We supply motion modules to builders of small handling and packing machines, who add their own motor, gearbox and switches.
They need a compact belt-driven linear axis module that carries a tool back and forth horizontally.

1. Volume: 600 a year. Middle price. Other travels must follow without redesigning any part.
2. Travel: 300 mm between end stops. The machine builder takes switch and braking room out of this. The stops are touched at creep speed only.
3. Duty: carry 10 kg, centred on the carriage, at up to 1 m/s, with 360 N of thrust.
4. Position: return to a point within 0.2 mm, unloaded.
5. Size without the drive: at most 600 mm long, 50 mm wide and 70 mm high. Mass: at most 3 kg.
6. Drive: the gearbox must fit on either side of either end. Its adapter has four M4 screws on a 50 mm square and a 47 mm spigot, 1.5 mm long. Its shaft carries a keyless clamping bush of 22 mm outside diameter.
7. Tool plate: four M4 screws, 26 mm apart across the travel and 60 mm along it, and two 4 mm dowels on the centre line, 60 mm apart.
8. Machine frame: held by M5 hammer nuts for 6 mm slots (10 x 5.8 x 3.1 mm). It must be possible to add nuts to a finished axis.
9. Environment: indoors, dry, light dust.
10. Service: the guide is greased from the side with a 6 mm nozzle, with nothing taken off. With the tool plate off, the belt can be retensioned and replaced on the machine.

---

## What 360 N of thrust does to the belt

With 10 kg of load and about 0.3 kg of carriage, 360 N gives 360 / 10.3 = 35 m/s². Stopping from 1 m/s takes 1² / (2 x 35) = 14 mm, so at least 15 mm must stay free at each end.

Near the drive, the short belt run takes nearly all of a change in pull. If the thrust slackens that run, a pretension of 400 N still leaves 40 N in it. If the thrust tightens it, the run carries 400 + 360 = 760 N, which is the load on a belt end. The pulley then sees 760 + 400 = 1,160 N, or 580 N on each of two bearings. The tool's weight adds only 100 N to the guide.

## Two belt runs and a guide inside 50 x 70 mm

| Choice | Taken | Alternative, and why it loses |
|---|---|---|
| Guide | one size 15 ball rail on the centre line | two rails side by side: two 34 mm blocks need 68 mm of width |
| Return run | inside the profile, under the rail | below the profile: it would lie where the frame nuts go |
| Pulley | AT5, 25 teeth | 20 teeth: roots 28.1 mm across, smaller than the 30 mm bearing seats |
| Tensioning | at the carriage | a sliding end head: the gearbox face would move with it |
| Head joint | screws reached by a thin key | screws passed through the head: their 9.5 mm heads would need a hole wider than the 9 mm bearing seats |

The heights stack up from the underside. The return belt runs from 10.7 to 13.4 mm, in a channel whose floor is at 8.1 mm. The rail sits at 25.3 mm, the ball block's top is at 49.3 mm and the tool face at 61.5 mm. The profile's side walls rise beside the block, 1 mm from it on each side. The heads are 63 mm high.

The bought rail and block are rated at 9.9 kN. They carry weight and moments; the belt carries thrust.

## A hollow pulley that takes the drive from both sides

The 22 mm bush grips the pulley's bore directly. Bearings of 30 mm bore leave 4 mm of hub wall round it. Twenty-five teeth at 5 mm pitch give 125 mm a turn and a pitch radius of 19.9 mm, so the drive must supply 360 x 0.0199 = 7.2 N m. At 1 m/s the pulley turns at 480 rpm.

Twelve teeth are in mesh. At about 56 N each (35 N per cm of width, at low speed) they carry 670 N against 360 N, which leaves room for the lower rating at 480 rpm. The sealed 61906 bearings are rated at 7.3 kN, over twelve times their load.

The head's 47 mm bore for the bearings also receives the adapter's spigot. Between two circlips lie bearing, guide ring, pulley, guide ring and bearing, with 0.2 mm of play in all. Of the bearing, each guide ring touches only the inner ring.

## Holding a belt end above the ball block

Each belt end lies on a toothed plate under the carriage. Nine teeth need 46 mm of length, which runs over the block, so the plate's inner part is a tongue only 2.5 mm thick, 0.2 mm above the block. This puts the belt 1.2 mm higher than at the pulley. The slope is 1.9 degrees at the end of travel and hardly alters the tension: the path changes by only 1.2² / (2 x 36.5) = 0.02 mm. How long the cords last where they bend at the clamp's edge is to be tested.

Nine teeth at 56 N carry 504 N, which is less than 760 N. The carriage therefore has a jaw that squeezes the belt by 0.3 mm. An estimated 2 kN of squeeze adds 2 x 0.3 x 2 = 1.2 kN of friction. If half of that relaxes, teeth and friction together still hold about 1.1 kN.

Set screws in the carriage's ends push the clamps inward before they are locked. Pretension stretches the belt by 1,060 x 400 / 280,000 = 1.5 mm. The two clamps offer 3 mm outward from their tensioned places, and 4 mm inward.

## Hanging the heads without spoiling the bearing seats

The M5 screws go into the profile first. Each head passes over them by keyholes and drops 7 mm onto two dowels. Of this joint, only a 4 mm way for the hexagon key crosses the bearing seats. It runs behind the inner half of the ball track, 17 degrees below the line of the belt's load.

The belt presses the head against the profile. With 760 N in the top run and 400 N in the return run, the resultant lies 38 mm above the underside, within the profile's 42.5 mm end face, so the head does not tip over its top edge. The screws must keep the lower edge closed.

Both heads are the same piece, turned round. All four side faces take the gearbox.

## Pieces and processes at 600 a year

| Piece | Material | Process | What it asks of the shape |
|---|---|---|---|
| Profile | aluminium 6063-T6 | extruded, sawn, rail seat and ends milled, anodised | constant section, 1.6 mm inner walls |
| Head, 2 | aluminium 6063-T6 | extruded with its slots, sawn, milled, bored, black anodised | slots run across the axis; both seats bored in one pass |
| Carriage | aluminium 6061-T6 | milled from flat bar, black anodised | milled faces reached in two set-ups; end threads cut in a jig |
| Pulley, 2 | aluminium 7075-T6 | toothed bar, turned, tumbled | the same tooth form along the bar |
| Guide ring, 4 | aluminium 6061-T6 | turned from tube | one chucking |
| Belt clamp, 2 | aluminium 7075-T6 | milled from flat bar, anodised | tongue thinned after its teeth are cut |

Other travels change the lengths of profile, rail and belt, and the number of rail screws and nuts. Rail, block, grease nipple, belt, bearings, circlips, slot nuts, screws, dowels, plugs and buffers are bought. The axis carries no cables or hoses. A 3 x 3 mm groove along each side is there for the builder's switches.

## Building it and opening it again

1. Slide the slot nuts into the profile, screw down the rail and run on the ball block with its grease nipple.
2. Fit dowels and head screws, hang the heads and tighten them. This comes before the bearings, which cover the key's way. Add plugs and buffers.
3. Slide in the pulleys, then guide rings, bearings and circlips from each side.
4. Hang the clamps loosely under the carriage and set it over the block.
5. Thread the belt, hold the carriage 2 mm up, push the belt's ends into the open clamps and screw the carriage down. Tension the belt and lock the clamps at 2.5 N m.

A belt change repeats step 5, with the heads left in place.

## Check against the brief

| Need | Verdict |
|---|---|
| 1. Volume, price, other travels | shorter travels: met in steps of 2.5 mm, as the belt runs there and back and keeps whole teeth; longer ones to be checked, since the belt's stretch and length tolerance grow and the clamps slide only 7 mm in all; price at 600 a year still to be costed |
| 2. 300 mm of travel | met: 410 - 100 - 2 x 5 = 300 mm; at most 270 mm is usable at 1 m/s |
| 3. 10 kg, 1 m/s, 360 N | pulley teeth and bearings hold on paper; clamp grip to be tested; the belt's cord rating to be confirmed against 760 N; the guide's tilting moment depends on the tool's height and is to be checked |
| 4. 0.2 mm return | to be tested; a belt tooth has about 0.15 mm of play in its gap |
| 5. Size | met: 536 x 45 x 63 mm, within 600 x 50 x 70 mm |
| 5. Mass | met on estimate: 2.4 kg from the pieces, where 3 kg is allowed, against a design figure of 2.15 kg; to be weighed |
| 6. Gearbox | met on four faces; behind a 0.3 mm chamfer the spigot has 1.2 mm of full bore, and it ends 0.4 mm short of the circlip; the bush's pressure on the 4 mm hub wall is to be checked |
| 7. Tool plate | met: M4 threads 26 x 60 mm apart and 6.5 mm deep, dowel holes 60 mm apart and 5.5 mm deep |
| 8. Hammer nuts | met: 6 mm mouths, open along the finished axis, with room of 10.5 x 4.5 mm behind them for the 10 x 3.1 mm nut |
| 9. Light dust | bearings sealed, block wiped; rail and belt are open, to be tested |
| 10. Service | greasing met: the 6 mm nozzle enters a 9 mm notch, 0.6 mm above the profile's wall; retensioning met, with 4 mm of inward slide; belt threading on the machine to be tried |

Weak spots I accept:

- The 15 mm at each end leaves under 1 mm for switch delay at 1 m/s. The builder must keep more free.
- The buffers take about 0.5 J, which is 10.3 kg at 0.3 m/s. They are no crash stops.
- The heads stand 1.5 mm above the tool face. The buffers stand 1 mm above it, so a plate that overhangs the carriage by more than 2 mm needs a spacer.
- With the carriage at the far end, full thrust shifts it by 360 / (280,000 / 336 + 280,000 / 572) = 0.27 mm.
- The drive runs backwards freely, so an upright axis needs a brake on the motor.

design.py (build123d, millimetres) builds the pieces and their assembly, and ends with product, the parts list, where each made piece names the folder of its shop programs. Its other words: bodies: what moves as one, the first standing still; joins: how the copies of a body hold; joints: a tree, each at 0 in the pose drawn; flexible: thin and springy; stops: copies that meet at the end of a range; couples: gears, screws, belts and cables; order: each copy with the way it comes from, and how far; show: about six seconds of the product at work; in_place: wound, tied or threaded where it sits; carries: the load of its use; yearly: how many are made in a year; spec: the ratings, loads, sizes and flows of such a product; tools: tool points with their payload.

FILE: design.py
import math

from build123d import *


# ---- The axis: x across, y along the stroke, z up from the underside
WIDTH = 45
STROKE = 300  # from buffer to buffer
OVERRUN = 15  # the least that the machine builder keeps free at each end, for limit switch and braking
PAYLOAD = 10
CARRIAGE_AT = -1  # from mid-stroke
EDGE = 0.5  # chamfer on outside edges
LEAD = 0.3  # lead-in at small holes

# ---- Threads: pitch, and clearance hole to ISO 273
M3, M3_PITCH = 3, 0.5
M4, M4_PITCH, M4_CLEAR, M4_CLOSE = 4, 0.7, 4.5, 4.3
M5, M5_PITCH, M5_CLOSE = 5, 0.8, 5.3
M3_CORE, M4_CORE, M5_CORE = M3 - M3_PITCH, M4 - M4_PITCH, M5 - M5_PITCH

# ---- Screws: ISO 4762 M4 and ISO 7380 M5 of class 10.9, and brass-tipped M3 set screws, all set in medium-strength thread locker
CAP_HEAD, CAP_KEY, CAP_SOCKET, SCREW_CHAMFER = 7, 3, 2.2, 0.4
BUTTON_HEAD, BUTTON_HEIGHT, BUTTON_RIM, BUTTON_FLAT, BUTTON_R, BUTTON_KEY, BUTTON_SOCKET = 9.5, 2.75, 0.4, 3.8, 5, 3, 1.8
SET_KEY, SET_SOCKET, SET_TIP_D, SET_TIP_OUT, SET_TIP_IN = 1.5, 1.8, 1.4, 0.7, 0.8
WASHER_D, WASHER = 8, 0.5  # ISO 7092, captive on the clamp screws
RAIL_SCREW, BLOCK_SCREW, CLAMP_SCREW, HEAD_SCREW, TENSION_SCREW = 16, 12, 10, 16, 6  # lengths

# ---- T-slots of profile and heads, for the M5 hammer nuts of slot 6, series 20 (10 x 5.8 x 3.1; 4 N m). These drop in through the mouth
# anywhere along the finished axis, turn a quarter and stop, and lie 2 under each lip.
SLOT_MOUTH = 6
SLOT_LIP = 2
SLOT_ROOM = 10.5
SLOT_DEPTH = 6.5
DIE_R = 0.4  # usual corner radius of the extrusions

# ---- Ball rail of size 15 with a low, narrow block, to ISO 12090-1; the sizes that it leaves open are those of the Rexroth R1694
RAIL_LENGTH = 400
RAIL_WIDTH = 15
RAIL_HEIGHT = 16.2
RAIL_WAIST = 8.6
RAIL_BEVEL, RAIL_BEVEL_HEIGHT, RAIL_LAND = 3.4, 2.2, 0.5
RAIL_FOOT = 4
RAIL_PITCH = 60
RAIL_HOLES = 7
RAIL_SINK_D, RAIL_SINK = 7.5, 5.3  # the usual counterbore of size 15 rails
RAIL_TOP_Z = 41.5
RAIL_SEAT_Z = RAIL_TOP_Z - RAIL_HEIGHT
BLOCK_WIDTH = 34
BLOCK_HEIGHT = 24  # from the rail's seat
BLOCK_TOP_Z = RAIL_SEAT_Z + BLOCK_HEIGHT
BLOCK_GAP = 4.1
BLOCK_BODY = 39.2
BLOCK_LENGTH = 58.2  # over end caps and wipers
BLOCK_WIPER = 1.5
BLOCK_STEP = 0.4  # from body to end cap, and from cap to wiper
BLOCK_PLAY = 0.05  # round the rail
BLOCK_HOLES = 26
BLOCK_THREAD = 6
NIPPLE_X = BLOCK_STEP - BLOCK_WIDTH / 2  # the grease port is in the left side of the near end cap
NIPPLE_Y, NIPPLE_Z = -24.6, 20.8  # from the block's middle and from the rail's seat
NIPPLE_D, NIPPLE_PITCH, NIPPLE_THREAD, NIPPLE_PORT = 3, 0.5, 4, 5
NIPPLE_FLATS, NIPPLE_HEAD, NIPPLE_BORE, NIPPLE_FUNNEL = 4, 2, 1, 3.2

# ---- T-slot nuts M4 for slot 5, under the rail
NUT_LENGTH, NUT_WIDTH, NUT_THICK, NUT_EDGE, NUT_END = 11.5, 8, 3.7, 2.4, 4
NUT_NECK, NUT_RIB, NUT_BALL, NUT_BALL_OUT = 4.8, 0.8, 2, 0.8
NUT_MOUTH, NUT_LIP, NUT_ROOM = 5, 2.5, 8.4  # their slot
NUT_DEPTH = NUT_LIP + NUT_THICK + NUT_BALL_OUT

# ---- Carriage
CARRIAGE_LENGTH = 100
CARRIAGE_WIDTH = 44
CARRIAGE_HEIGHT = 18
CARRIAGE_TOP_Z = 61.5
CARRIAGE_PLATE = CARRIAGE_TOP_Z - BLOCK_TOP_Z
CARRIAGE_SKIRT = CARRIAGE_HEIGHT - CARRIAGE_PLATE
CHANNEL = BLOCK_WIDTH + 0.2  # pilots the block and guides the clamps
PAD_LENGTH, PAD_CORNER = 40, 3.5  # two pads lie on the block's steel body
NOTCH = 9  # in the left skirt, for the nipple's socket wrench and the grease gun
SINK_D, SINK = 8, 4.2  # counterbores of the M4 cap screws
LOAD_HOLES_X, LOAD_HOLES_Y = 26, 60
LOAD_THREAD, LOAD_DRILL = 6.5, 8  # blind, so that no screw meets block or clamp
LOAD_DOWEL = 4  # H7, for dowels to ISO 2338
LOAD_DOWEL_DEPTH = 5.5  # blind, so that no dowel meets the belt
CLAMP_SCREWS_X = 23
CLAMP_SCREW_Y = 41.5
POCKET_WIDTH, POCKET_DEPTH = WASHER_D + 0.3, SINK + WASHER
POCKET_IN, POCKET_OUT = 37.5, 43  # centres of the slotted pockets' ends
SLIDE_IN = 39.5  # the slots under them end sooner, and stop each clamp 1.7 short of the ball block
TENSION_Z = 54.3 - BLOCK_TOP_Z
TENSION_MOUTH = 3.8  # their countersinks

# ---- Buffers, which end the travel at creep speed
BUFFER_D, BUFFER_HEIGHT = 11, 5
BUFFER_X, BUFFER_Z = 16, 57

# ---- Profile
PROFILE_LENGTH = STROKE + CARRIAGE_LENGTH + 2 * BUFFER_HEIGHT
PROFILE_HEIGHT = 42.5
SIDE_WALL = 4.5
SHOULDER_Z = RAIL_SEAT_Z + 3.5  # floor beside the rail, under the ball block
RECESS = RAIL_WIDTH + 0.1
SIDE_SLOT_Z = 18
GROOVE_Z, GROOVE_WIDTH, GROOVE_DEPTH = 38.5, 3, 3  # switch groove, which runs on into the heads
WEB = 1.6  # inner walls
SKIN = 2  # outer walls
RETURN_WIDTH = 20  # channel of the belt's return run
PORT_X, PORT_Z = 12, 24.7  # screw ports, within a straight key's reach from the plugs
HOLLOW_Z = PORT_Z - M5 / 2 - WEB  # roof of the hollow beside the nut slot
PORT_SLIT, PORT_THREAD = 2.2, 15
DOWEL_D, DOWEL_LENGTH, DOWEL_PROUD, DOWEL_X, DOWEL_Z = 3, 8, 3, 13, 10.2
DOWEL_PRESS, DOWEL_PLAY = 0.02, 0.05  # tight in the profile, sliding in the head
REAM_STOCK, REAM_RUN_OUT = 0.2, 0.5  # the drilled hole is so much narrower and deeper

# ---- Heads
HEAD = 63
HEAD_CORNER = 1
AXIS_Z = HEAD / 2
AXIS_Y = (PROFILE_LENGTH + HEAD) / 2
HEAD_SLOTS = 30
FLANGE_HOLES = 50  # square of M4 holes for the gearbox adapter
FLANGE_THREAD, FLANGE_DRILL = 8, 10.5
WINDOW_WIDTH, WINDOW_HEIGHT, WINDOW_Z = 24, 12, 49
WINDOW_DEPTH = 8  # it ends before the belt chamber and the bearing seats
PASSAGE_HEIGHT, PASSAGE_DEPTH = 10, 24  # the belt's two passages, as wide as its return channel
PASSAGES_Z = (13, WINDOW_Z + (WINDOW_HEIGHT - PASSAGE_HEIGHT) / 2)
PLUG_D, PLUG_HEIGHT, PLUG_X, PLUG_Z = 12, 3, 13, 28.5
PLUG_WALL, PLUG_BEAD, PLUG_PRESS = 0.8, 1, 0.2  # a bead on the skirt grips the seat
# Each head is hung on its two screws by keyholes in its inner face, and comes to rest on the dowels. Only the hexagon key passes the bearing
# seats, beside the ball track and below the line of the belt's load, so the outer rings are borne all round.
KEYHOLE_D, KEYHOLE_DROP = 10.2, 7  # entry for the screw's head, and how far the head is lowered
KEYHOLE_LIP, KEYHOLE_ROOM, KEYHOLE_WIDTH = 2.5, 3.2, 10
KEY_WAY = 4
DOWEL_DEPTH = DOWEL_PROUD + 0.5  # of the dowels' slots
CHAMBER_D, CHAMBER_WIDTH = 50, 19  # belt chamber between the bearing seats

# ---- Bearings 61906-2RS to ISO 15, and bore circlips to DIN 472
BEARING_BORE, BEARING_OD, BEARING_WIDTH = 30, 47, 9
BEARING_INNER, BEARING_OUTER = 35, 42  # the rings' shoulders
BEARING_CHAMFER = 0.2
BALL_D, BALLS, BALL_PLAY = 4.8, 14, 0.02
CAGE_WIDTH, CAGE_THICK = 1.6, 1
SEAL_SUNK, SEAL_THICK, SEAL_PLAY = 0.3, 0.8, 0.05
CIRCLIP_THICK, CIRCLIP_GROOVE, CIRCLIP_SLOT = 1.75, 49.5, 1.85
CIRCLIP_BACK, CIRCLIP_LUG, CIRCLIP_HOLE, CIRCLIP_GAP = 4.4, 6.4, 2.5, 7.3

# ---- Belt 16 AT5 to ISO 17396, open, with steel cords
BELT_PITCH, BELT_WIDTH = 5, 16
BELT_BACK = 1.5  # from the land between the teeth to the back
TOOTH_HEIGHT, TOOTH_TIP, FLANK = 1.2, 2.5, 25
CORD_RISE = 0.61  # pitch line above the land
BELT_TEETH = 212
PRETENSION, BELT_STIFFNESS = 400, 280000  # N, and N for unit strain
BELT_PULL = 360  # N

# ---- Pulleys
PULLEY_TEETH = 25
PULLEY_BORE = 22  # H7, for the drive's keyless bush
PULLEY_LENGTH = 37.5
PULLEY_FACE = 17
HUB_D = BEARING_BORE + 0.01  # k6 in the inner rings
GAP_FLOOR, GAP_DEPTH = 2.6, 1.25  # AT5 tooth gap
GAP_ROOT_R, GAP_TIP_R = 0.3, 0.6
FEED = PULLEY_TEETH * BELT_PITCH  # mm a turn
PITCH_R = FEED / (2 * math.pi)
TIP_R = PITCH_R - CORD_RISE
RING_OD, RING_RIM, RING_FLARE, RING_TAPER = 44, 1, 0.2, 2.5  # belt guide rings
RING_BORE = BEARING_BORE + 0.1
RING_THICK = (PULLEY_LENGTH - PULLEY_FACE) / 2 - BEARING_WIDTH

# ---- Belt clamps. Each is a flat plate that takes nine teeth of the straight belt: its thick end lies under the screws, its tongue over the ball block.
# At 2.5 N m the screws give 2 x 3.4 kN, and 195 MPa under their washers. About 2 kN of it squeezes the belt against the carriage's jaw, where the load
# enters; the rest seats the plate. Against 760 N, the teeth bear 9 x 56 N and friction 2 x 0.3 x 2 kN: 1.7 kN, or 1.1 kN once half the squeeze has relaxed.
# With the screws eased, the set screws push the clamps in. The two slide 3 mm out and 4 mm in together: pretension takes 1.5, the belt's tolerance 1.3.
CLAMP_WIDTH, CLAMP_THICK, CLAMP_Z = 33.7, 4, 52
CLAMP_SEAT = CLAMP_Z - BLOCK_TOP_Z  # the carriage's face for the plates, above its pads
CLAMP_END = CARRIAGE_LENGTH / 2 - CLAMP_SCREW_Y  # from the screws to each end of the thick part
CLAMP_TEETH = 9
CLAMP_GAP_LENGTH, CLAMP_GAP_R = 17.4, 1  # tooth gaps, closed at their ends
TONGUE_WIDTH, TONGUE_END = 19.4, 3  # it ends so far past the middle of its last gap
TONGUE_PLAY = 0.2  # over the ball block, for the belt's thickest size
TONGUE_THICK = CLAMP_SEAT - TONGUE_PLAY
TONGUE_CORNER, TONGUE_FILLET = 3.5, 0.5  # at its root, beside and under it
TONGUE_WAY, BELT_WAY = TONGUE_WIDTH + 0.3, BELT_WIDTH + 0.6  # the carriage's grooves
ROOF_Z = CLAMP_SEAT + BELT_BACK  # of the belt's groove, which keeps the belt in the tongue's teeth
SQUEEZE = 0.3  # the jaw stands so far out of the roof
JAW_MOUTH, JAW_RAMP = 1.5, 3  # its ramps, at the carriage's end and toward the tongue
JAW_IN, JAW_OUT = CLAMP_SCREW_Y - CLAMP_END, CARRIAGE_LENGTH / 2 - JAW_MOUTH

# ---- The belt's path, measured along the pitch line from the carriage's middle toward +y
BELT_RISE = CLAMP_Z - AXIS_Z - TIP_R  # from pulley to clamp: 0.4 degrees at mid-stroke, 1.9 at the buffer
LOOP = 4 * AXIS_Y + FEED
TIGHT_PITCH = BELT_PITCH * (1 + PRETENSION / BELT_STIFFNESS)
FIRST_TOOTH = (LOOP - (BELT_TEETH - 1) * TIGHT_PITCH) / 2
BELT_END = FIRST_TOOTH - BELT_PITCH / 2
CLAMP_GAPS = [FIRST_TOOTH + k * TIGHT_PITCH - CLAMP_SCREW_Y for k in range(CLAMP_TEETH)]  # from the clamp's screws
TONGUE_TIP = CLAMP_GAPS[0] - TONGUE_END

UP = (Align.CENTER, Align.CENTER, Align.MIN)
DOWN = (Align.CENTER, Align.CENTER, Align.MAX)
SIDES = (-1, 1)


def t_slot():
    """A T-slot's section, opening toward -y at the origin, with rounded lips."""
    with BuildSketch(mode=Mode.PRIVATE) as slot:
        Rectangle(SLOT_ROOM, SLOT_LIP, align=(Align.CENTER, Align.MAX))
        Rectangle(SLOT_MOUTH, SLOT_LIP, align=(Align.CENTER, Align.MIN))
        with Locations((0, SLOT_LIP)):
            Rectangle(SLOT_ROOM, SLOT_DEPTH - SLOT_LIP, align=(Align.CENTER, Align.MIN))
        fillet(slot.vertices(), DIE_R)
    return slot.sketch


def profile_section(seat_stock=0):
    """The profile's die opening; seat_stock is left on the floor and walls of the rail's recess."""
    half = WIDTH / 2
    floor = SLOT_DEPTH + WEB
    inner = half - SLOT_DEPTH - WEB
    slot_side = SLOT_ROOM / 2 + WEB
    nut_side, nut_floor = NUT_ROOM / 2 + WEB, RAIL_SEAT_Z - NUT_DEPTH - WEB
    boss_top = DOWEL_Z + DOWEL_D / 2 + WEB
    with BuildSketch(mode=Mode.PRIVATE) as section:
        Polygon((0, 0), (half, 0), (half, GROOVE_Z - GROOVE_WIDTH / 2), (half - GROOVE_DEPTH, GROOVE_Z - GROOVE_WIDTH / 2),
                (half - GROOVE_DEPTH, GROOVE_Z + GROOVE_WIDTH / 2), (half, GROOVE_Z + GROOVE_WIDTH / 2), (half, PROFILE_HEIGHT),
                (half - SIDE_WALL, PROFILE_HEIGHT), (half - SIDE_WALL, SHOULDER_Z), (0, SHOULDER_Z), align=None)
        # the belt's return channel, opening upward on each side of the nut slot
        Polygon((0, floor), (RETURN_WIDTH / 2, floor), (RETURN_WIDTH / 2, boss_top), (inner, boss_top), (inner, HOLLOW_Z),
                (nut_side, HOLLOW_Z), (nut_side, nut_floor), (0, nut_floor), align=None, mode=Mode.SUBTRACT)
        # the corner chamber
        Polygon((slot_side, SKIN), (half - SKIN, SKIN), (half - SKIN, SIDE_SLOT_Z - slot_side), (half - SLOT_DEPTH + DIE_R, SIDE_SLOT_Z - slot_side),
                (half - SLOT_DEPTH + DIE_R, floor + DIE_R), (inner, SLOT_DEPTH), (slot_side, SLOT_DEPTH), align=None, mode=Mode.SUBTRACT)
        fillet([v for v in section.vertices() if v.X > 0], DIE_R)
        with Locations(Location((half, SIDE_SLOT_Z), 90)):
            add(t_slot(), mode=Mode.SUBTRACT)
        with Locations((PORT_X, PORT_Z)):  # open screw port at the M5 core size
            Circle(M5_CORE / 2, mode=Mode.SUBTRACT)
            Rectangle(PORT_SLIT, M5, align=(Align.CENTER, Align.MIN), mode=Mode.SUBTRACT)
        mirror(about=Plane.YZ)
        add(t_slot(), mode=Mode.SUBTRACT)  # underneath
        with Locations((0, RAIL_SEAT_Z + seat_stock)):
            Rectangle(RECESS - 2 * seat_stock, RAIL_HEIGHT, align=(Align.CENTER, Align.MIN), mode=Mode.SUBTRACT)
        if not seat_stock:  # lead-in for the rail
            chamfer([v for v in section.vertices() if math.dist((abs(v.X), v.Y), (RECESS / 2, SHOULDER_Z)) < LEAD], EDGE)
        with Locations((0, RAIL_SEAT_Z - NUT_DEPTH)):  # slot for the rail's nuts
            RectangleRounded(NUT_ROOM, NUT_DEPTH - NUT_LIP, DIE_R / 2, align=(Align.CENTER, Align.MIN), mode=Mode.SUBTRACT)
            Rectangle(NUT_MOUTH, RAIL_HEIGHT, align=(Align.CENTER, Align.MIN), mode=Mode.SUBTRACT)
    return section.sketch


def make_profile():
    with BuildPart() as profile:
        with BuildSketch(Plane.XZ):
            add(profile_section())
        extrude(amount=PROFILE_LENGTH / 2, both=True)
        for end in SIDES:
            face = Plane((0, end * PROFILE_LENGTH / 2, 0), x_dir=(-end, 0, 0), z_dir=(0, end, 0))
            with Locations(face):
                with Locations(*[(side * PORT_X, PORT_Z) for side in SIDES]):  # M5 for the head screws
                    Hole(M5 / 2, PORT_THREAD)
                with Locations(*[(side * DOWEL_X, DOWEL_Z) for side in SIDES]):
                    CounterSinkHole((DOWEL_D - DOWEL_PRESS) / 2, DOWEL_D / 2 + LEAD, DOWEL_LENGTH - DOWEL_PROUD, 90)
                    Hole((DOWEL_D - REAM_STOCK) / 2, DOWEL_LENGTH - DOWEL_PROUD + REAM_RUN_OUT)
    return profile.part


def head_slots():
    """The four T-slots of the head's section, which has the pulley axis at its origin and the profile at +x."""
    with BuildSketch(mode=Mode.PRIVATE) as slots:
        with Locations(*[Location((side * HEAD_SLOTS / 2, -HEAD / 2)) for side in SIDES],
                       *[Location((-HEAD / 2, side * HEAD_SLOTS / 2), -90) for side in SIDES]):
            add(t_slot())
    return slots.sketch


def make_head():
    """The pulley axis is x, and the profile butts on the face at +y."""
    inner_face = Plane((0, HEAD / 2, -AXIS_Z), x_dir=(-1, 0, 0), z_dir=(0, 1, 0))
    end_face = Plane((0, -HEAD / 2, -AXIS_Z), x_dir=(1, 0, 0), z_dir=(0, -1, 0))
    with BuildPart() as head:
        with BuildSketch(Plane.YZ) as outline:
            Rectangle(HEAD, HEAD)
            fillet(outline.vertices().group_by(Axis.X)[0], HEAD_CORNER)
            chamfer(outline.vertices().group_by(Axis.X)[-1], EDGE)
        extrude(amount=WIDTH / 2, both=True)
        chamfer(head.faces().filter_by(Axis.X).edges(), EDGE)
        with BuildSketch(Plane.YZ):
            add(head_slots())
        extrude(amount=WIDTH / 2, both=True, mode=Mode.SUBTRACT)
        for side in SIDES:
            face = Plane((side * WIDTH / 2, 0, 0), x_dir=(0, 1, 0), z_dir=(side, 0, 0))
            with Locations(face):
                CounterSinkHole(BEARING_OD / 2, BEARING_OD / 2 + LEAD, WIDTH / 2, 90)  # H7 seat of the 61906 bearings
                with GridLocations(FLANGE_HOLES, FLANGE_HOLES, 2, 2):
                    Hole(M4 / 2, FLANGE_THREAD)
                    Hole(M4_CORE / 2, FLANGE_DRILL)
                with Locations((HEAD / 2, side * (GROOVE_Z - AXIS_Z))):
                    Box(HEAD / 2, GROOVE_WIDTH, GROOVE_DEPTH, align=DOWN, mode=Mode.SUBTRACT)
            with Locations(face.offset((PULLEY_LENGTH - WIDTH) / 2)):  # DIN 472 groove
                Cylinder(CIRCLIP_GROOVE / 2, CIRCLIP_SLOT, align=UP, mode=Mode.SUBTRACT)
        Cylinder(CHAMBER_D / 2, CHAMBER_WIDTH, rotation=(0, 90, 0), mode=Mode.SUBTRACT)
        with BuildSketch(inner_face):
            with Locations((0, WINDOW_Z)):
                SlotOverall(WINDOW_WIDTH, WINDOW_HEIGHT)
        extrude(amount=-WINDOW_DEPTH, mode=Mode.SUBTRACT)
        with BuildSketch(inner_face):
            with Locations(*[(0, z) for z in PASSAGES_Z]):
                SlotOverall(RETURN_WIDTH, PASSAGE_HEIGHT)
        extrude(amount=-PASSAGE_DEPTH, mode=Mode.SUBTRACT)
        # necks and rooms of the keyholes, and the dowels' slots
        for x, z, width, start, depth in ((PORT_X, PORT_Z, M5_CLOSE, 0, KEYHOLE_LIP), (PORT_X, PORT_Z, KEYHOLE_WIDTH, KEYHOLE_LIP, KEYHOLE_ROOM),
                                          (DOWEL_X, DOWEL_Z, DOWEL_D + DOWEL_PLAY, 0, DOWEL_DEPTH)):
            with BuildSketch(inner_face.offset(-start)):
                with Locations(*[(side * x, z - KEYHOLE_DROP / 2) for side in SIDES]):
                    SlotCenterToCenter(KEYHOLE_DROP, width, rotation=90)
            extrude(amount=-depth, mode=Mode.SUBTRACT)
        with Locations(inner_face):  # entries for screws and dowels, and the key's way
            with Locations(*[(side * PORT_X, PORT_Z - KEYHOLE_DROP) for side in SIDES]):
                CounterSinkHole(KEYHOLE_D / 2, KEYHOLE_D / 2 + LEAD, KEYHOLE_LIP + KEYHOLE_ROOM, 90)
            with Locations(*[(side * DOWEL_X, DOWEL_Z - KEYHOLE_DROP) for side in SIDES]):
                Cone(DOWEL_D / 4, DOWEL_D / 2 + LEAD, DOWEL_D / 4 + LEAD, align=DOWN, mode=Mode.SUBTRACT)
            with Locations(*[(side * PORT_X, PORT_Z) for side in SIDES]):
                Hole(KEY_WAY / 2, HEAD)
        with Locations(end_face):
            with Locations(*[(side * PLUG_X, PLUG_Z) for side in SIDES]):
                CounterSinkHole(PLUG_D / 2, PLUG_D / 2 + LEAD, PLUG_HEIGHT, 90)
    return head.part


def make_carriage():
    """The origin is the middle of the face that lies on the ball block."""
    top, half = Plane.XY.offset(CARRIAGE_PLATE), CARRIAGE_LENGTH / 2
    with BuildPart() as carriage:
        with BuildSketch(top):
            Rectangle(CARRIAGE_WIDTH, CARRIAGE_LENGTH)
        extrude(amount=-CARRIAGE_HEIGHT)
        chamfer(carriage.edges().group_by(Axis.Z)[-1], EDGE)
        Box(CHANNEL, CARRIAGE_LENGTH, CARRIAGE_SKIRT, align=DOWN, mode=Mode.SUBTRACT)
        chamfer(carriage.edges().filter_by(Axis.Y).group_by(Axis.Z)[0].sort_by(Axis.X)[1:3], EDGE)  # lead-in for the block
        with BuildSketch() as seat:  # the clamps' seat, round the two pads
            Rectangle(CHANNEL, CARRIAGE_LENGTH + 2 * PAD_CORNER)
            Rectangle(CHANNEL, PAD_LENGTH, mode=Mode.SUBTRACT)
            Rectangle(TONGUE_WAY, PAD_LENGTH)
            fillet([v for v in seat.vertices() if abs(v.X) > TONGUE_WAY / 2 + EDGE and abs(v.Y) < half], PAD_CORNER)
        extrude(amount=CLAMP_SEAT, mode=Mode.SUBTRACT)
        with BuildSketch(Plane.YZ):  # the belt's groove, with a jaw at each end
            Polygon((0, 0), (half, 0), (half, ROOF_Z), (JAW_OUT, ROOF_Z - SQUEEZE), (JAW_IN, ROOF_Z - SQUEEZE), (JAW_IN - JAW_RAMP, ROOF_Z), (0, ROOF_Z), align=None)
            mirror(about=Plane.YZ)
        extrude(amount=BELT_WAY / 2, both=True, mode=Mode.SUBTRACT)
        with Locations((-CARRIAGE_WIDTH / 2, NIPPLE_Y, NIPPLE_Z - BLOCK_HEIGHT + NOTCH / 2)):
            Box(CARRIAGE_WIDTH - TONGUE_WAY, NOTCH, NOTCH, align=DOWN, mode=Mode.SUBTRACT)
        with Locations(top):
            with GridLocations(BLOCK_HOLES, BLOCK_HOLES, 2, 2):
                CounterBoreHole(M4_CLEAR / 2, SINK_D / 2, SINK)
            with GridLocations(LOAD_HOLES_X, LOAD_HOLES_Y, 2, 2):
                Hole(M4 / 2, LOAD_THREAD)
                Hole(M4_CORE / 2, LOAD_DRILL)
            with GridLocations(0, LOAD_HOLES_Y, 1, 2):
                CounterSinkHole(LOAD_DOWEL / 2, LOAD_DOWEL / 2 + LEAD, LOAD_DOWEL_DEPTH, 90)
                Hole((LOAD_DOWEL - REAM_STOCK) / 2, LOAD_DOWEL_DEPTH + REAM_RUN_OUT)
        for inner, width, depth in ((POCKET_IN, POCKET_WIDTH, POCKET_DEPTH), (SLIDE_IN, M4_CLOSE, CARRIAGE_PLATE)):  # slotted pockets of the clamp screws
            with BuildSketch(top):
                with GridLocations(CLAMP_SCREWS_X, inner + POCKET_OUT, 2, 2):
                    SlotCenterToCenter(POCKET_OUT - inner, width, rotation=90)
            extrude(amount=-depth, mode=Mode.SUBTRACT)
        for end in SIDES:  # M3 for the tension screws, which push the clamp screws inward along their slots
            with Locations(Plane((0, end * half, TENSION_Z), x_dir=(1, 0, 0), z_dir=(0, end, 0))):
                with GridLocations(CLAMP_SCREWS_X, 0, 2, 1):
                    CounterSinkHole(M3 / 2, TENSION_MOUTH / 2, half - POCKET_OUT, 90)
    return carriage.part


def clamp_gap():
    """One AT5 tooth gap of a clamp, with its mouth on z = 0."""
    with BuildPart(mode=Mode.PRIVATE) as gap:
        for depth, width in ((0, GAP_FLOOR + 2 * TOOTH_HEIGHT * math.tan(math.radians(FLANK))), (TOOTH_HEIGHT, GAP_FLOOR)):
            with BuildSketch(Plane.XY.offset(-depth)):
                RectangleRounded(CLAMP_GAP_LENGTH, width, CLAMP_GAP_R)
        loft(ruled=True)
    return gap.part


def make_belt_clamp():
    """The origin lies on the plate's top face between the screws; the belt leaves toward +y."""
    with BuildPart() as clamp:
        with BuildSketch() as plan:
            Rectangle(CLAMP_WIDTH, 2 * CLAMP_END)
            Rectangle(TONGUE_WIDTH, -TONGUE_TIP, align=(Align.CENTER, Align.MAX))
            fillet(plan.vertices().group_by(Axis.Y)[1].sort_by(Axis.X)[1:3], TONGUE_CORNER)
        extrude(amount=-CLAMP_THICK)
        chamfer(clamp.edges().group_by(Axis.Y)[-1].sort_by(Axis.Z)[-1], LEAD)  # where the belt leaves
        with BuildSketch(Plane.YZ) as relief:  # room for the ball block
            with Locations((-CLAMP_END, -TONGUE_THICK)):
                Rectangle(-TONGUE_TIP, CLAMP_THICK, align=(Align.MAX, Align.MAX))
            fillet(relief.vertices(), TONGUE_FILLET)
        extrude(amount=CLAMP_WIDTH, both=True, mode=Mode.SUBTRACT)
        with Locations(*[(0, y) for y in CLAMP_GAPS]):
            add(clamp_gap(), mode=Mode.SUBTRACT)
        with GridLocations(CLAMP_SCREWS_X, 0, 2, 1):
            Hole(M4 / 2)
    return clamp.part


def pulley_section():
    """AT5 toothed bar to ISO 17396; one tooth gap faces +x."""
    root = TIP_R - GAP_DEPTH
    mouth = GAP_FLOOR / 2 + 2 * GAP_DEPTH * math.tan(math.radians(FLANK))
    with BuildSketch(mode=Mode.PRIVATE) as section:
        Circle(TIP_R)
        with PolarLocations(root, PULLEY_TEETH):
            Polygon((0, -GAP_FLOOR / 2), (2 * GAP_DEPTH, -mouth), (2 * GAP_DEPTH, mouth), (0, GAP_FLOOR / 2), align=None, mode=Mode.SUBTRACT)
        roots, tips = section.vertices().group_by(lambda v: math.hypot(v.X, v.Y) > root + GAP_DEPTH / 2)
        fillet(tips, GAP_TIP_R)
        fillet(roots, GAP_ROOT_R)
    return section.sketch


def make_pulley():
    """The axis is z; one tooth gap faces +x."""
    with BuildPart() as pulley:
        Cylinder(HUB_D / 2, PULLEY_LENGTH)
        Hole(PULLEY_BORE / 2)
        chamfer(pulley.edges().filter_by(GeomType.CIRCLE), EDGE)
        with BuildSketch():
            add(pulley_section())
            Circle(HUB_D / 2, mode=Mode.SUBTRACT)
        extrude(amount=PULLEY_FACE / 2, both=True)
    return pulley.part


def make_guide_ring():
    """Its flared face at z = 0 guides the belt, and its boss bears on the bearing's inner ring alone."""
    with BuildPart() as ring:
        with BuildSketch(Plane.XZ):
            Polygon((RING_BORE / 2, LEAD), (RING_BORE / 2 + LEAD, 0), (RING_OD / 2 - RING_TAPER, 0), (RING_OD / 2, RING_FLARE), (RING_OD / 2, RING_RIM),
                    (BEARING_INNER / 2, RING_RIM), (BEARING_INNER / 2, RING_THICK), (RING_BORE / 2, RING_THICK), align=None)
        revolve(axis=Axis.Z)
    return ring.part


# ---- Bought parts

def belt_point(s, rise):
    """The (y, z) that lies s along the belt's path and rise outside its pitch line."""
    r = PITCH_R + rise
    end, s = (1, s) if s < LOOP / 2 else (-1, LOOP - s)
    run = s + end * CARRIAGE_AT
    if run <= AXIS_Y:
        lift = min((AXIS_Y - run) / (AXIS_Y - end * CARRIAGE_AT - CARRIAGE_LENGTH / 2), 1)
        return end * run, AXIS_Z + r + lift * BELT_RISE
    turn = min((run - AXIS_Y) / PITCH_R, math.pi)
    returned = run - AXIS_Y - turn * PITCH_R
    return end * (AXIS_Y + r * math.sin(turn) - returned), AXIS_Z + r * math.cos(turn)


def make_belt():
    # the teeth on its underside, and its ends, which are drawn at full thickness in the jaws that squeeze them
    land, tip, back = -CORD_RISE, -CORD_RISE - TOOTH_HEIGHT, TIP_R + BELT_BACK
    root = TOOTH_TIP / 2 + TOOTH_HEIGHT * math.tan(math.radians(FLANK))
    tooth = ((-root, land), (-TOOTH_TIP / 2, tip), (TOOTH_TIP / 2, tip), (root, land))
    teeth = [belt_point(FIRST_TOOTH + k * TIGHT_PITCH + s, rise) for k in range(BELT_TEETH) for s, rise in tooth]
    first, last = belt_point(BELT_END, land), belt_point(LOOP - BELT_END, land)
    clamped = (BELT_END, CARRIAGE_LENGTH / 2)
    far_back = [belt_point(s, BELT_BACK - CORD_RISE) for s in reversed(clamped)]
    near_back = [belt_point(LOOP - s, BELT_BACK - CORD_RISE) for s in clamped]
    top, bottom = AXIS_Z + back, AXIS_Z - back
    with BuildPart() as belt:
        with BuildSketch(Plane.YZ):
            with BuildLine():
                Polyline((AXIS_Y, top), *far_back, first, *teeth, last, *near_back, (-AXIS_Y, top))
                ThreePointArc((-AXIS_Y, top), (-AXIS_Y - back, AXIS_Z), (-AXIS_Y, bottom))
                Line((-AXIS_Y, bottom), (AXIS_Y, bottom))
                ThreePointArc((AXIS_Y, bottom), (AXIS_Y + back, AXIS_Z), (AXIS_Y, top))
            make_face()
        extrude(amount=BELT_WIDTH / 2, both=True)
    return belt.part


def rail_section(play=0):
    side, waist = RAIL_WIDTH / 2, RAIL_WAIST / 2
    crest = RAIL_HEIGHT - RAIL_BEVEL_HEIGHT
    with BuildSketch(mode=Mode.PRIVATE) as section:
        Polygon((0, 0), (side, 0), (side, RAIL_FOOT), (waist, RAIL_FOOT + side - waist), (waist, crest - RAIL_LAND - side + waist), (side, crest - RAIL_LAND),
                (side, crest), (side - RAIL_BEVEL, RAIL_HEIGHT), (0, RAIL_HEIGHT), align=None)
        mirror(about=Plane.YZ)
        if play:
            offset(amount=play, kind=Kind.INTERSECTION)
    return section.sketch


def make_rail():
    with BuildPart() as rail:
        with BuildSketch(Plane.XZ):
            add(rail_section())
        extrude(amount=RAIL_LENGTH / 2, both=True)
        with Locations((0, 0, RAIL_HEIGHT)):
            with GridLocations(0, RAIL_PITCH, 1, RAIL_HOLES):
                CounterBoreHole(M4_CLEAR / 2, RAIL_SINK_D / 2, RAIL_SINK)
    return rail.part


def make_ball_block():
    """The origin lies on the rail's seat."""
    # steel body, balls, plastic end caps and wipers as one solid
    with BuildPart() as block:
        for length, step in ((BLOCK_BODY, 0), (BLOCK_LENGTH - 2 * BLOCK_WIPER, BLOCK_STEP), (BLOCK_LENGTH, 2 * BLOCK_STEP)):
            with BuildSketch(Plane.XZ) as outline:
                with Locations((0, BLOCK_GAP)):
                    Rectangle(BLOCK_WIDTH - 2 * step, BLOCK_HEIGHT - BLOCK_GAP - step, align=(Align.CENTER, Align.MIN))
                chamfer(outline.vertices(), EDGE)
                add(rail_section(BLOCK_PLAY), mode=Mode.SUBTRACT)
            extrude(amount=length / 2, both=True)
        with Locations((0, 0, BLOCK_HEIGHT)):
            with GridLocations(BLOCK_HOLES, BLOCK_HOLES, 2, 2):
                Hole(M4 / 2, BLOCK_THREAD)
        with Locations(Plane((NIPPLE_X, NIPPLE_Y, NIPPLE_Z), z_dir=(-1, 0, 0))):
            Hole(NIPPLE_D / 2, NIPPLE_PORT)
    return block.part


def make_grease_nipple():
    """Funnel type to DIN 3405, for a pointed nozzle."""
    with BuildPart() as nipple:
        with BuildSketch():
            RegularPolygon(NIPPLE_FLATS / 2, 6, major_radius=False)
        extrude(amount=NIPPLE_HEAD)
        Cylinder(NIPPLE_D / 2, NIPPLE_THREAD, align=DOWN)
        with Locations((0, 0, NIPPLE_HEAD)):
            CounterSinkHole(NIPPLE_BORE / 2, NIPPLE_FUNNEL / 2, None, 120)
    return nipple.part


def bearing_ring(bore, outside):
    with BuildPart(mode=Mode.PRIVATE) as ring:
        with BuildSketch(Plane.XZ) as section:
            with Locations(((bore + outside) / 4, BEARING_WIDTH / 2)):
                Rectangle((outside - bore) / 2, BEARING_WIDTH)
            chamfer(section.vertices(), BEARING_CHAMFER)
            with Locations(((BEARING_BORE + BEARING_OD) / 4, BEARING_WIDTH / 2)):
                Circle(BALL_D / 2 + BALL_PLAY, mode=Mode.SUBTRACT)
        revolve(axis=Axis.Z)
    return ring.part


def make_bearing_inner_ring():
    return bearing_ring(BEARING_BORE, BEARING_INNER)


def make_bearing_outer_ring():
    return bearing_ring(BEARING_OUTER, BEARING_OD)


def make_bearing_balls():
    """The balls in their cage."""
    track = (BEARING_BORE + BEARING_OD) / 4
    with BuildPart() as balls:
        with Locations((0, 0, BEARING_WIDTH / 2)):
            Cylinder(track + CAGE_WIDTH / 2, CAGE_THICK)
            Hole(track - CAGE_WIDTH / 2)
            with PolarLocations(track, BALLS):
                Sphere(BALL_D / 2, rotation=(0, 0, 90))
    return balls.part


def make_bearing_seal():
    with BuildPart() as seal:
        Cylinder(BEARING_OUTER / 2, SEAL_THICK, align=UP)
        Hole(BEARING_INNER / 2 + SEAL_PLAY)
    return seal.part


def make_circlip():
    """As sprung into its groove, with the gap at -y."""
    outer = CIRCLIP_GROOVE / 2
    reach, across = outer - CIRCLIP_LUG + CIRCLIP_HOLE, CIRCLIP_GAP / 2 + CIRCLIP_HOLE  # a plier hole from the middle of the ring, and of the gap
    turn = math.asin(across / reach)
    with BuildPart() as ring:
        with BuildSketch() as flat:
            Circle(outer + CIRCLIP_BACK)
            with Locations((0, -0.2 * CIRCLIP_BACK)):
                Circle(outer - 0.8 * CIRCLIP_BACK, mode=Mode.SUBTRACT)  # off centre: the ring thins toward its lugs
            with Locations(Location((0, 0, 0), (0, 0, math.degrees(turn)))):
                with Locations((-CIRCLIP_GAP / 4, -outer)):
                    Rectangle(2 * CIRCLIP_HOLE + CIRCLIP_GAP / 2, 2 * CIRCLIP_LUG)
            mirror(about=Plane.YZ)
            Circle(outer, mode=Mode.INTERSECT)
            Rectangle(CIRCLIP_GAP, 2 * outer, align=(Align.CENTER, Align.MAX), mode=Mode.SUBTRACT)
            fillet(flat.vertices(), 0.2 * CIRCLIP_BACK)
            with Locations(*[(side * across, -reach * math.cos(turn)) for side in SIDES]):
                Circle(CIRCLIP_HOLE / 2, mode=Mode.SUBTRACT)
        extrude(amount=CIRCLIP_THICK)
    return ring.part


def make_slot_nut():
    """Its shoulders lie on z = 0, and the slot runs along x."""
    side, neck = NUT_WIDTH / 2, NUT_NECK / 2
    low = side - (NUT_THICK - NUT_EDGE)
    with BuildPart() as nut:
        with BuildSketch(Plane.YZ.offset(-NUT_END)):
            with BuildLine():
                Polyline((-side, 0), (-side, -NUT_EDGE), (-low, -NUT_THICK), (low, -NUT_THICK), (side, -NUT_EDGE), (side, 0),
                         (neck, 0), (neck, NUT_RIB), (-neck, NUT_RIB), (-neck, 0), close=True)
            make_face()
        extrude(amount=NUT_LENGTH)
        with Locations((NUT_LENGTH - NUT_END - NUT_BALL / 2 - 0.6, 0, NUT_BALL / 2 - NUT_THICK - NUT_BALL_OUT)):
            Sphere(NUT_BALL / 2)  # the sprung ball, which presses on the slot's floor
        Hole(M4 / 2)
    return nut.part


def socket(key, top, depth):
    """The hexagon socket of a screw."""
    with BuildPart(mode=Mode.PRIVATE) as hexagon:
        with BuildSketch(Plane.XY.offset(top)):
            RegularPolygon(key / 2, 6, major_radius=False)
        extrude(amount=-depth)
    return hexagon.part


def cap_screw(length):
    with BuildPart(mode=Mode.PRIVATE) as screw:
        Cylinder(CAP_HEAD / 2, M4, align=UP)
        Cylinder(M4 / 2, length, align=DOWN)
        ends = screw.edges().filter_by(GeomType.CIRCLE).sort_by(Axis.Z)
        chamfer([ends[0], ends[-1]], SCREW_CHAMFER)
        add(socket(CAP_KEY, M4, CAP_SOCKET), mode=Mode.SUBTRACT)
    return screw.part


def make_rail_screw():
    return cap_screw(RAIL_SCREW)


def make_block_screw():
    return cap_screw(BLOCK_SCREW)


def make_clamp_screw():
    """The origin lies under its washer."""
    with BuildPart() as screw:
        with Locations((0, 0, WASHER)):
            add(cap_screw(CLAMP_SCREW))
        Cylinder(WASHER_D / 2, WASHER, align=UP)  # screw and captive washer as one solid
    return screw.part


def make_head_screw():
    crown, rim = (BUTTON_FLAT / 2, BUTTON_HEIGHT), (BUTTON_HEAD / 2, BUTTON_RIM)
    with BuildPart() as screw:
        with BuildSketch(Plane.XZ):
            with BuildLine():
                Polyline(crown, (0, BUTTON_HEIGHT), (0, -HEAD_SCREW), (M5 / 2 - SCREW_CHAMFER, -HEAD_SCREW), (M5 / 2, SCREW_CHAMFER - HEAD_SCREW),
                         (M5 / 2, 0), (BUTTON_HEAD / 2, 0), rim)
                RadiusArc(rim, crown, -BUTTON_R)
            make_face()
        revolve(axis=Axis.Z)
        add(socket(BUTTON_KEY, BUTTON_HEIGHT, BUTTON_SOCKET), mode=Mode.SUBTRACT)
    return screw.part


def make_tension_screw():
    """The end of its tip lies on z = 0."""
    with BuildPart() as screw:
        with Locations((0, 0, SET_TIP_OUT)):
            Cylinder(M3 / 2, TENSION_SCREW - SET_TIP_OUT, align=UP)
        chamfer(screw.edges().filter_by(GeomType.CIRCLE), 0.6 * M3_PITCH)
        with Locations((0, 0, SET_TIP_OUT)):
            Cylinder(SET_TIP_D / 2, SET_TIP_IN, align=UP, mode=Mode.SUBTRACT)
        add(socket(SET_KEY, TENSION_SCREW, SET_SOCKET), mode=Mode.SUBTRACT)
    return screw.part


def make_tension_screw_tip():
    """Brass, which spares the clamp screw's thread."""
    with BuildPart() as tip:
        Cylinder(SET_TIP_D / 2, SET_TIP_OUT + SET_TIP_IN, align=UP)
        chamfer(tip.edges().sort_by(Axis.Z)[0], 0.08 * SET_TIP_D)
    return tip.part


def make_dowel():
    with BuildPart() as dowel:
        Cylinder(DOWEL_D / 2, DOWEL_LENGTH, align=UP)
        chamfer(dowel.edges().filter_by(GeomType.CIRCLE), LEAD)
    return dowel.part


def make_plug():
    seat, inside = PLUG_D / 2, PLUG_D / 2 - PLUG_WALL
    with BuildPart() as plug:
        with BuildSketch(Plane.XZ):  # hollow, with a bead
            Polygon((0, 0), (0, -PLUG_WALL), (inside, -PLUG_WALL), (inside, -PLUG_HEIGHT), (seat - LEAD, -PLUG_HEIGHT),
                    (seat + PLUG_PRESS / 2, EDGE - PLUG_HEIGHT), (seat + PLUG_PRESS / 2, EDGE + PLUG_BEAD - PLUG_HEIGHT),
                    (seat, EDGE + PLUG_BEAD - PLUG_HEIGHT), (seat, 0), align=None)
        revolve(axis=Axis.Z)
    return plug.part


def make_buffer():
    radius = (BUFFER_D ** 2 / 4 + BUFFER_HEIGHT ** 2) / (2 * BUFFER_HEIGHT)
    with BuildPart() as buffer:
        with BuildSketch(Plane.XZ):
            with BuildLine():
                Polyline((0, BUFFER_HEIGHT), (0, 0), (BUFFER_D / 2, 0))
                RadiusArc((BUFFER_D / 2, 0), (0, BUFFER_HEIGHT), -radius)
            make_face()
        revolve(axis=Axis.Z)
    return buffer.part


# ---- Places. Ends are counted near (-y), then far; sides left (-x), then right.

def facing(x, y, z, way):
    """A place whose z points along the way given, and whose x is level."""
    return Plane((x, y, z), x_dir=(0, -way[0], 0) if way[0] else (1, 0, 0), z_dir=way).location


def on_axle(offset):
    """Four places, on each side of each pulley, with z pointing outward and y downward."""
    return [facing(side * offset, end * AXIS_Y, AXIS_Z, (side, 0, 0)) for end in SIDES for side in SIDES]


def pulley_place(end):
    """Turned so that its gaps take the belt's teeth."""
    middle = (LOOP / 4 if end > 0 else 3 * LOOP / 4) - CARRIAGE_AT
    y, z = belt_point(middle + math.remainder(FIRST_TOOTH - middle, TIGHT_PITCH), 0)
    return Plane((0, end * AXIS_Y, AXIS_Z), x_dir=(0, y - end * AXIS_Y, z - AXIS_Z), z_dir=(1, 0, 0)).location

if __name__ == "__main__":
    head, pulley, clamp, buffer = make_head(), make_pulley(), make_belt_clamp(), make_buffer()
    guide_ring, circlip, plug, dowel = make_guide_ring(), make_circlip(), make_plug(), make_dowel()
    inner_ring, outer_ring, balls, seal = make_bearing_inner_ring(), make_bearing_outer_ring(), make_bearing_balls(), make_bearing_seal()
    slot_nut, rail_screw, head_screw = make_slot_nut(), make_rail_screw(), make_head_screw()
    block_screw, clamp_screw, tension_screw, tension_tip = make_block_screw(), make_clamp_screw(), make_tension_screw(), make_tension_screw_tip()
    rail_holes = [(k - (RAIL_HOLES - 1) / 2) * RAIL_PITCH for k in range(RAIL_HOLES)]
    corners = [(end, side) for end in SIDES for side in SIDES]
    bearings = on_axle(PULLEY_LENGTH / 2 - BEARING_WIDTH)
    tensioners = [facing(side * CLAMP_SCREWS_X / 2, CARRIAGE_AT + end * (CLAMP_SCREW_Y + M4 / 2), BLOCK_TOP_Z + TENSION_Z, (0, end, 0)) for end, side in corners]
    assembly = Compound(children=[
        Location((0, 0, 0)) * make_profile(),  # Profile-1
        *[Location((0, y, RAIL_SEAT_Z - NUT_LIP), 90) * slot_nut for y in rail_holes],  # Slot nut
        Location((0, 0, RAIL_SEAT_Z)) * make_rail(),  # Rail-1
        *[Location((0, y, RAIL_TOP_Z - RAIL_SINK)) * rail_screw for y in rail_holes],  # Rail screw
        *[facing(side * DOWEL_X, end * (PROFILE_LENGTH / 2 + DOWEL_PROUD - DOWEL_LENGTH), DOWEL_Z, (0, end, 0)) * dowel for end, side in corners],  # Dowel
        Location((0, -AXIS_Y, AXIS_Z)) * head,  # Head-1
        Location((0, AXIS_Y, AXIS_Z), 180) * head,  # Head-2
        *[facing(side * PORT_X, end * (PROFILE_LENGTH / 2 + KEYHOLE_LIP), PORT_Z, (0, end, 0)) * head_screw for end, side in corners],  # Head screw
        *[facing(side * PLUG_X, end * (AXIS_Y + HEAD / 2), PLUG_Z, (0, end, 0)) * plug for end, side in corners],  # Plug
        *[facing(-end * BUFFER_X, end * PROFILE_LENGTH / 2, BUFFER_Z, (0, -end, 0)) * buffer for end in SIDES],  # Buffer
        *[pulley_place(end) * pulley for end in SIDES],  # Pulley
        *[place * guide_ring for place in on_axle(PULLEY_FACE / 2)],  # Guide ring
        *[place * inner_ring for place in bearings],  # Bearing inner ring
        *[place * outer_ring for place in bearings],  # Bearing outer ring
        *[place * balls for place in bearings],  # Bearing balls
        *[place * Location((0, 0, z)) * seal for place in bearings for z in (SEAL_SUNK, BEARING_WIDTH - SEAL_SUNK - SEAL_THICK)],  # Bearing seal
        *[place * circlip for place in on_axle(PULLEY_LENGTH / 2 + CIRCLIP_SLOT - CIRCLIP_THICK)],  # Circlip
        Location((0, 0, 0)) * make_belt(),  # Belt-1
        Location((0, CARRIAGE_AT, RAIL_SEAT_Z)) * make_ball_block(),  # Ball block-1
        facing(NIPPLE_X, CARRIAGE_AT + NIPPLE_Y, RAIL_SEAT_Z + NIPPLE_Z, (-1, 0, 0)) * make_grease_nipple(),  # Grease nipple-1
        Location((0, CARRIAGE_AT, BLOCK_TOP_Z)) * make_carriage(),  # Carriage-1
        *[Location((side * BLOCK_HOLES / 2, CARRIAGE_AT + end * BLOCK_HOLES / 2, CARRIAGE_TOP_Z - SINK)) * block_screw for end, side in corners],  # Block screw
        Location((0, CARRIAGE_AT - CLAMP_SCREW_Y, CLAMP_Z), 180) * clamp,  # Belt clamp-1
        Location((0, CARRIAGE_AT + CLAMP_SCREW_Y, CLAMP_Z)) * clamp,  # Belt clamp-2
        *[Location((side * CLAMP_SCREWS_X / 2, CARRIAGE_AT + end * CLAMP_SCREW_Y, CARRIAGE_TOP_Z - POCKET_DEPTH)) * clamp_screw for end, side in corners],  # Clamp screw
        *[place * tension_screw for place in tensioners],  # Tension screw
        *[place * tension_tip for place in tensioners],  # Tension screw tip
    ])


def copies(piece, *numbers):
    return [f"{piece}-{n}" for n in numbers]


def bearing(n):
    """All parts of one bearing."""
    return [f"Bearing inner ring-{n}", f"Bearing outer ring-{n}", f"Bearing balls-{n}", *copies("Bearing seal", 2 * n - 1, 2 * n)]


def step(put, way, travel):
    return {"put": put, "from": way, "travel": travel}


def tapped(d, pitch, start, end, male=False):
    return {"male": male, "d": d, "pitch": pitch, "from": start, "to": end}


FOUR, RAIL_ROW = range(1, 5), range(1, RAIL_HOLES + 1)
GUIDE = f"profile rail and carriage 15, low block, {RAIL_LENGTH} long, 9.9 kN"
BEARING = "deep groove ball bearing 61906-2RS, 30 x 47 x 9, 7.3 kN"
SET_SCREW = f"set screw with brass tip M3 x {TENSION_SCREW}, socket {SET_KEY}"
NEAR_END, FAR_END = -STROKE / 2 - CARRIAGE_AT, STROKE / 2 - CARRIAGE_AT
NEAR_TURN, FAR_TURN = NEAR_END * 360 / FEED, FAR_END * 360 / FEED
LEFT, RIGHT, NEAR, FAR, ABOVE, BELOW = [-1, 0, 0], [1, 0, 0], [0, -1, 0], [0, 1, 0], [0, 0, 1], [0, 0, -1]

product = {
    "name": "Belt-driven linear axis, size 45, 300 mm stroke",
    "yearly": 600,
    "pieces": {
        "Profile": {"folder": "profile", "material": "aluminium 6063-T6", "finish": "anodised aluminium"},
        "Head": {"folder": "head", "material": "aluminium 6063-T6", "finish": "black anodised"},
        "Carriage": {"folder": "carriage", "material": "aluminium 6061-T6", "finish": "black anodised"},
        "Pulley": {"folder": "pulley", "material": "aluminium 7075-T6", "finish": "aluminium"},
        "Guide ring": {"folder": "guide_ring", "material": "aluminium 6061-T6", "finish": "aluminium"},
        "Belt clamp": {"folder": "belt_clamp", "material": "aluminium 7075-T6", "finish": "anodised aluminium"},
        "Rail": {"bought": GUIDE, "material": "bearing steel", "finish": "blackened steel", "grams": 590},
        "Ball block": {"bought": GUIDE, "material": "bearing steel", "finish": "blackened steel", "grams": 150,
                       "threads": [*[tapped(M4, M4_PITCH, [side * BLOCK_HOLES / 2, end * BLOCK_HOLES / 2, BLOCK_HEIGHT], [side * BLOCK_HOLES / 2, end * BLOCK_HOLES / 2, BLOCK_HEIGHT - BLOCK_THREAD])
                                     for end in SIDES for side in SIDES],
                                   tapped(NIPPLE_D, NIPPLE_PITCH, [NIPPLE_X, NIPPLE_Y, NIPPLE_Z], [NIPPLE_X + NIPPLE_PORT, NIPPLE_Y, NIPPLE_Z])]},
        "Grease nipple": {"bought": "grease nipple M3, funnel type", "material": "brass", "finish": "brass", "grams": 0.4,
                          "threads": [tapped(NIPPLE_D, NIPPLE_PITCH, [0, 0, 0], [0, 0, -NIPPLE_THREAD], male=True)]},
        "Slot nut": {"bought": "T-slot nut for profile, slot 5, M4, drop-in with ball, steel", "material": "mild steel", "finish": "zinc steel", "grams": 2.4,
                     "threads": [tapped(M4, M4_PITCH, [0, 0, NUT_RIB], [0, 0, -NUT_THICK])]},
        "Belt": {"bought": f"timing belt AT5, {BELT_WIDTH} wide, open, {BELT_TEETH * BELT_PITCH} long, polyurethane with steel cords",
                 "material": "TPU", "finish": "#fafafa plastic", "grams": 58, "flexible": True},
        "Bearing inner ring": {"bought": BEARING, "material": "bearing steel", "finish": "polished steel", "grams": 15},
        "Bearing outer ring": {"bought": BEARING, "material": "bearing steel", "finish": "polished steel", "grams": 21},
        "Bearing balls": {"bought": BEARING, "material": "bearing steel", "finish": "polished steel", "grams": 8},
        "Bearing seal": {"bought": BEARING, "material": "rubber NBR", "finish": "#505052 plastic", "grams": 0.7},
        "Circlip": {"bought": "bore circlip DIN 472 47 x 1.75, groove 49.5 x 1.85", "material": "spring steel", "finish": "zinc steel", "grams": 6.5},
        "Plug": {"bought": f"flush cover cap with retaining bead, for a {PLUG_D} mm counterbore", "material": "PA6", "finish": "#8c8c8c plastic", "grams": 0.25},
        "Buffer": {"bought": f"self-adhesive domed buffer {BUFFER_D} x {BUFFER_HEIGHT}, polyurethane", "material": "TPU", "finish": "#a4a4a8 plastic", "grams": 0.4},
        "Dowel": {"bought": f"ISO2338 {DOWEL_D}x{DOWEL_LENGTH}"},
        "Head screw": {"bought": f"ISO7380 M5x{HEAD_SCREW}"},
        "Rail screw": {"bought": f"ISO4762 M4x{RAIL_SCREW}", "finish": "zinc steel"},
        "Block screw": {"bought": f"ISO4762 M4x{BLOCK_SCREW}", "finish": "zinc steel"},
        "Clamp screw": {"bought": f"socket cap screw M4 x {CLAMP_SCREW}, class 10.9, with captive washer {WASHER_D} x {WASHER}", "material": "steel", "finish": "zinc steel", "grams": 2,
                        "threads": [tapped(M4, M4_PITCH, [0, 0, 0], [0, 0, WASHER - CLAMP_SCREW], male=True)]},
        "Tension screw": {"bought": SET_SCREW, "material": "steel, 45H", "finish": "blackened steel", "grams": 0.2,
                          "threads": [tapped(M3, M3_PITCH, [0, 0, SET_TIP_OUT], [0, 0, TENSION_SCREW], male=True)]},
        "Tension screw tip": {"bought": SET_SCREW, "material": "brass", "finish": "brass", "grams": 0.02},
    },
    "bodies": {
        "frame": ["Profile-1"],
        "carriage": ["Carriage-1", "Ball block-1", "Grease nipple-1", *copies("Belt clamp", 1, 2),
                     *copies("Block screw", *FOUR), *copies("Clamp screw", *FOUR), *copies("Tension screw", *FOUR), *copies("Tension screw tip", *FOUR)],
        "drive pulley": ["Pulley-1", *copies("Guide ring", 1, 2), *copies("Bearing inner ring", 1, 2)],
        "idler pulley": ["Pulley-2", *copies("Guide ring", 3, 4), *copies("Bearing inner ring", 3, 4)],
    },
    "joins": [
        *[[f"Dowel-{n}", "Profile-1", "press"] for n in FOUR],
        *[[f"Plug-{n}", f"Head-{(n + 1) // 2}", "press"] for n in FOUR],
        *[[f"Bearing inner ring-{n}", f"Pulley-{(n + 1) // 2}", "press"] for n in FOUR],
        *[[f"Circlip-{n}", f"Head-{(n + 1) // 2}", "snap"] for n in FOUR],
        *[[f"Buffer-{n}", f"Head-{n}", "glue"] for n in (1, 2)],
    ],
    "joints": [
        {"name": "travel", "type": "slide", "on": "frame", "moves": "carriage", "at": [0, CARRIAGE_AT, BLOCK_TOP_Z], "axis": FAR, "range": [NEAR_END, FAR_END]},
        {"name": "drive pulley", "type": "hinge", "on": "frame", "moves": "drive pulley", "at": [0, -AXIS_Y, AXIS_Z], "axis": LEFT, "range": [NEAR_TURN, FAR_TURN]},
        {"name": "idler pulley", "type": "hinge", "on": "frame", "moves": "idler pulley", "at": [0, AXIS_Y, AXIS_Z], "axis": LEFT},
    ],
    "stops": [
        {"joint": "travel", "at": NEAR_END, "between": ["Carriage-1", "Buffer-1"]},
        {"joint": "travel", "at": FAR_END, "between": ["Carriage-1", "Buffer-2"]},
    ],
    "couples": [
        {"follows": "travel", "drive": "drive pulley", "ratio": FEED / 360, "between": ["Belt clamp-1", "Pulley-1"], "belt": "Belt-1"},
        {"follows": "idler pulley", "drive": "travel", "ratio": 360 / FEED, "between": ["Pulley-2", "Belt clamp-2"], "belt": "Belt-1"},
    ],
    # The axis is sold bare: motor, gearbox, brake, encoder, limit switches and their cables are the machine builder's.
    "tools": [{"on": "Carriage-1", "at": [0, CARRIAGE_AT, CARRIAGE_TOP_Z], "payload_kg": PAYLOAD}],
    "order": [
        {"put": ["Profile-1"]},
        *[step([f"Slot nut-{n}"], FAR, PROFILE_LENGTH) for n in RAIL_ROW],
        step(["Rail-1"], ABOVE, 30),
        step(copies("Rail screw", *RAIL_ROW), ABOVE, 30),
        step(["Ball block-1"], FAR, PROFILE_LENGTH / 2 + BLOCK_LENGTH),
        step(["Grease nipple-1"], LEFT, 10),
        step(copies("Dowel", 1, 2), NEAR, 15),
        step(copies("Dowel", 3, 4), FAR, 15),
        step(copies("Head screw", 1, 2), NEAR, 20),  # left a quarter turn loose, and tightened through the plugs' seats once the head hangs on them
        step(copies("Head screw", 3, 4), FAR, 20),
        *[{"put": [f"Head-{n}"], "path": [[0, 0, KEYHOLE_DROP], [0, end * 20, 0]]} for n, end in enumerate(SIDES, 1)],
        step(copies("Plug", 1, 2), NEAR, 10),
        step(copies("Plug", 3, 4), FAR, 10),
        step(["Buffer-1"], FAR, 10),
        step(["Buffer-2"], NEAR, 10),
        step(copies("Pulley", 1, 2), RIGHT, 50),
        step(copies("Guide ring", 1, 3), LEFT, 25),
        step(copies("Guide ring", 2, 4), RIGHT, 25),
        *[step(bearing(n), LEFT if n % 2 else RIGHT, 25) for n in FOUR],
        step(copies("Circlip", 1, 3), LEFT, 15),
        step(copies("Circlip", 2, 4), RIGHT, 15),
        {"group": "carriage", "steps": [
            {"put": ["Carriage-1"]},
            step(copies("Belt clamp", 1, 2), BELOW, 20),
            step(copies("Clamp screw", *FOUR), ABOVE, 20),  # left three turns loose: the clamps hang open
            *[step([f"Tension screw-{n}", f"Tension screw tip-{n}"], NEAR if n < 3 else FAR, 12) for n in FOUR],
        ]},
        step(["@carriage"], ABOVE, 30),
        # drawn through each head by turning its pulley; with the carriage held 2 mm above the block, each end is pushed into its open clamp, and this is closed
        {"put": ["Belt-1"], "in_place": "threaded"},
        step(copies("Block screw", *FOUR), ABOVE, 20),
    ],
    "show": [
        {"move": {"drive pulley": (FAR_END - OVERRUN) * 360 / FEED}, "seconds": 1.5},
        {"move": {"drive pulley": (NEAR_END + OVERRUN) * 360 / FEED}, "seconds": 2.5},
        {"move": {"drive pulley": 0}, "seconds": 1.5},
    ],
    "carries": [{"on": ["Carriage-1"], "newtons": 10 * PAYLOAD}],
    "spec": {
        "size": [2 * AXIS_Y + HEAD, WIDTH, HEAD],
        "grams": 1100 + 350 * STROKE / 100,
        "work": [{"drive": "drive pulley", "by": "motor", "out": "travel", "travel": STROKE, "newtons": BELT_PULL}],
        "loads": [{"joint": "drive pulley", "newton_metres": round(BELT_PULL * PITCH_R / 1000, 1)},
                  {"on": "Belt clamp-1", "newtons": PRETENSION + BELT_PULL, "way": NEAR},  # a short run takes nearly all of the pull
                  {"on": "Pulley-1", "newtons": 2 * PRETENSION + BELT_PULL, "way": FAR}],
        "mates": [["Head-1", f"holes {FLANGE_HOLES}"], ["Head-2", f"holes {FLANGE_HOLES}"], ["Carriage-1", "M4"]],
    },
}
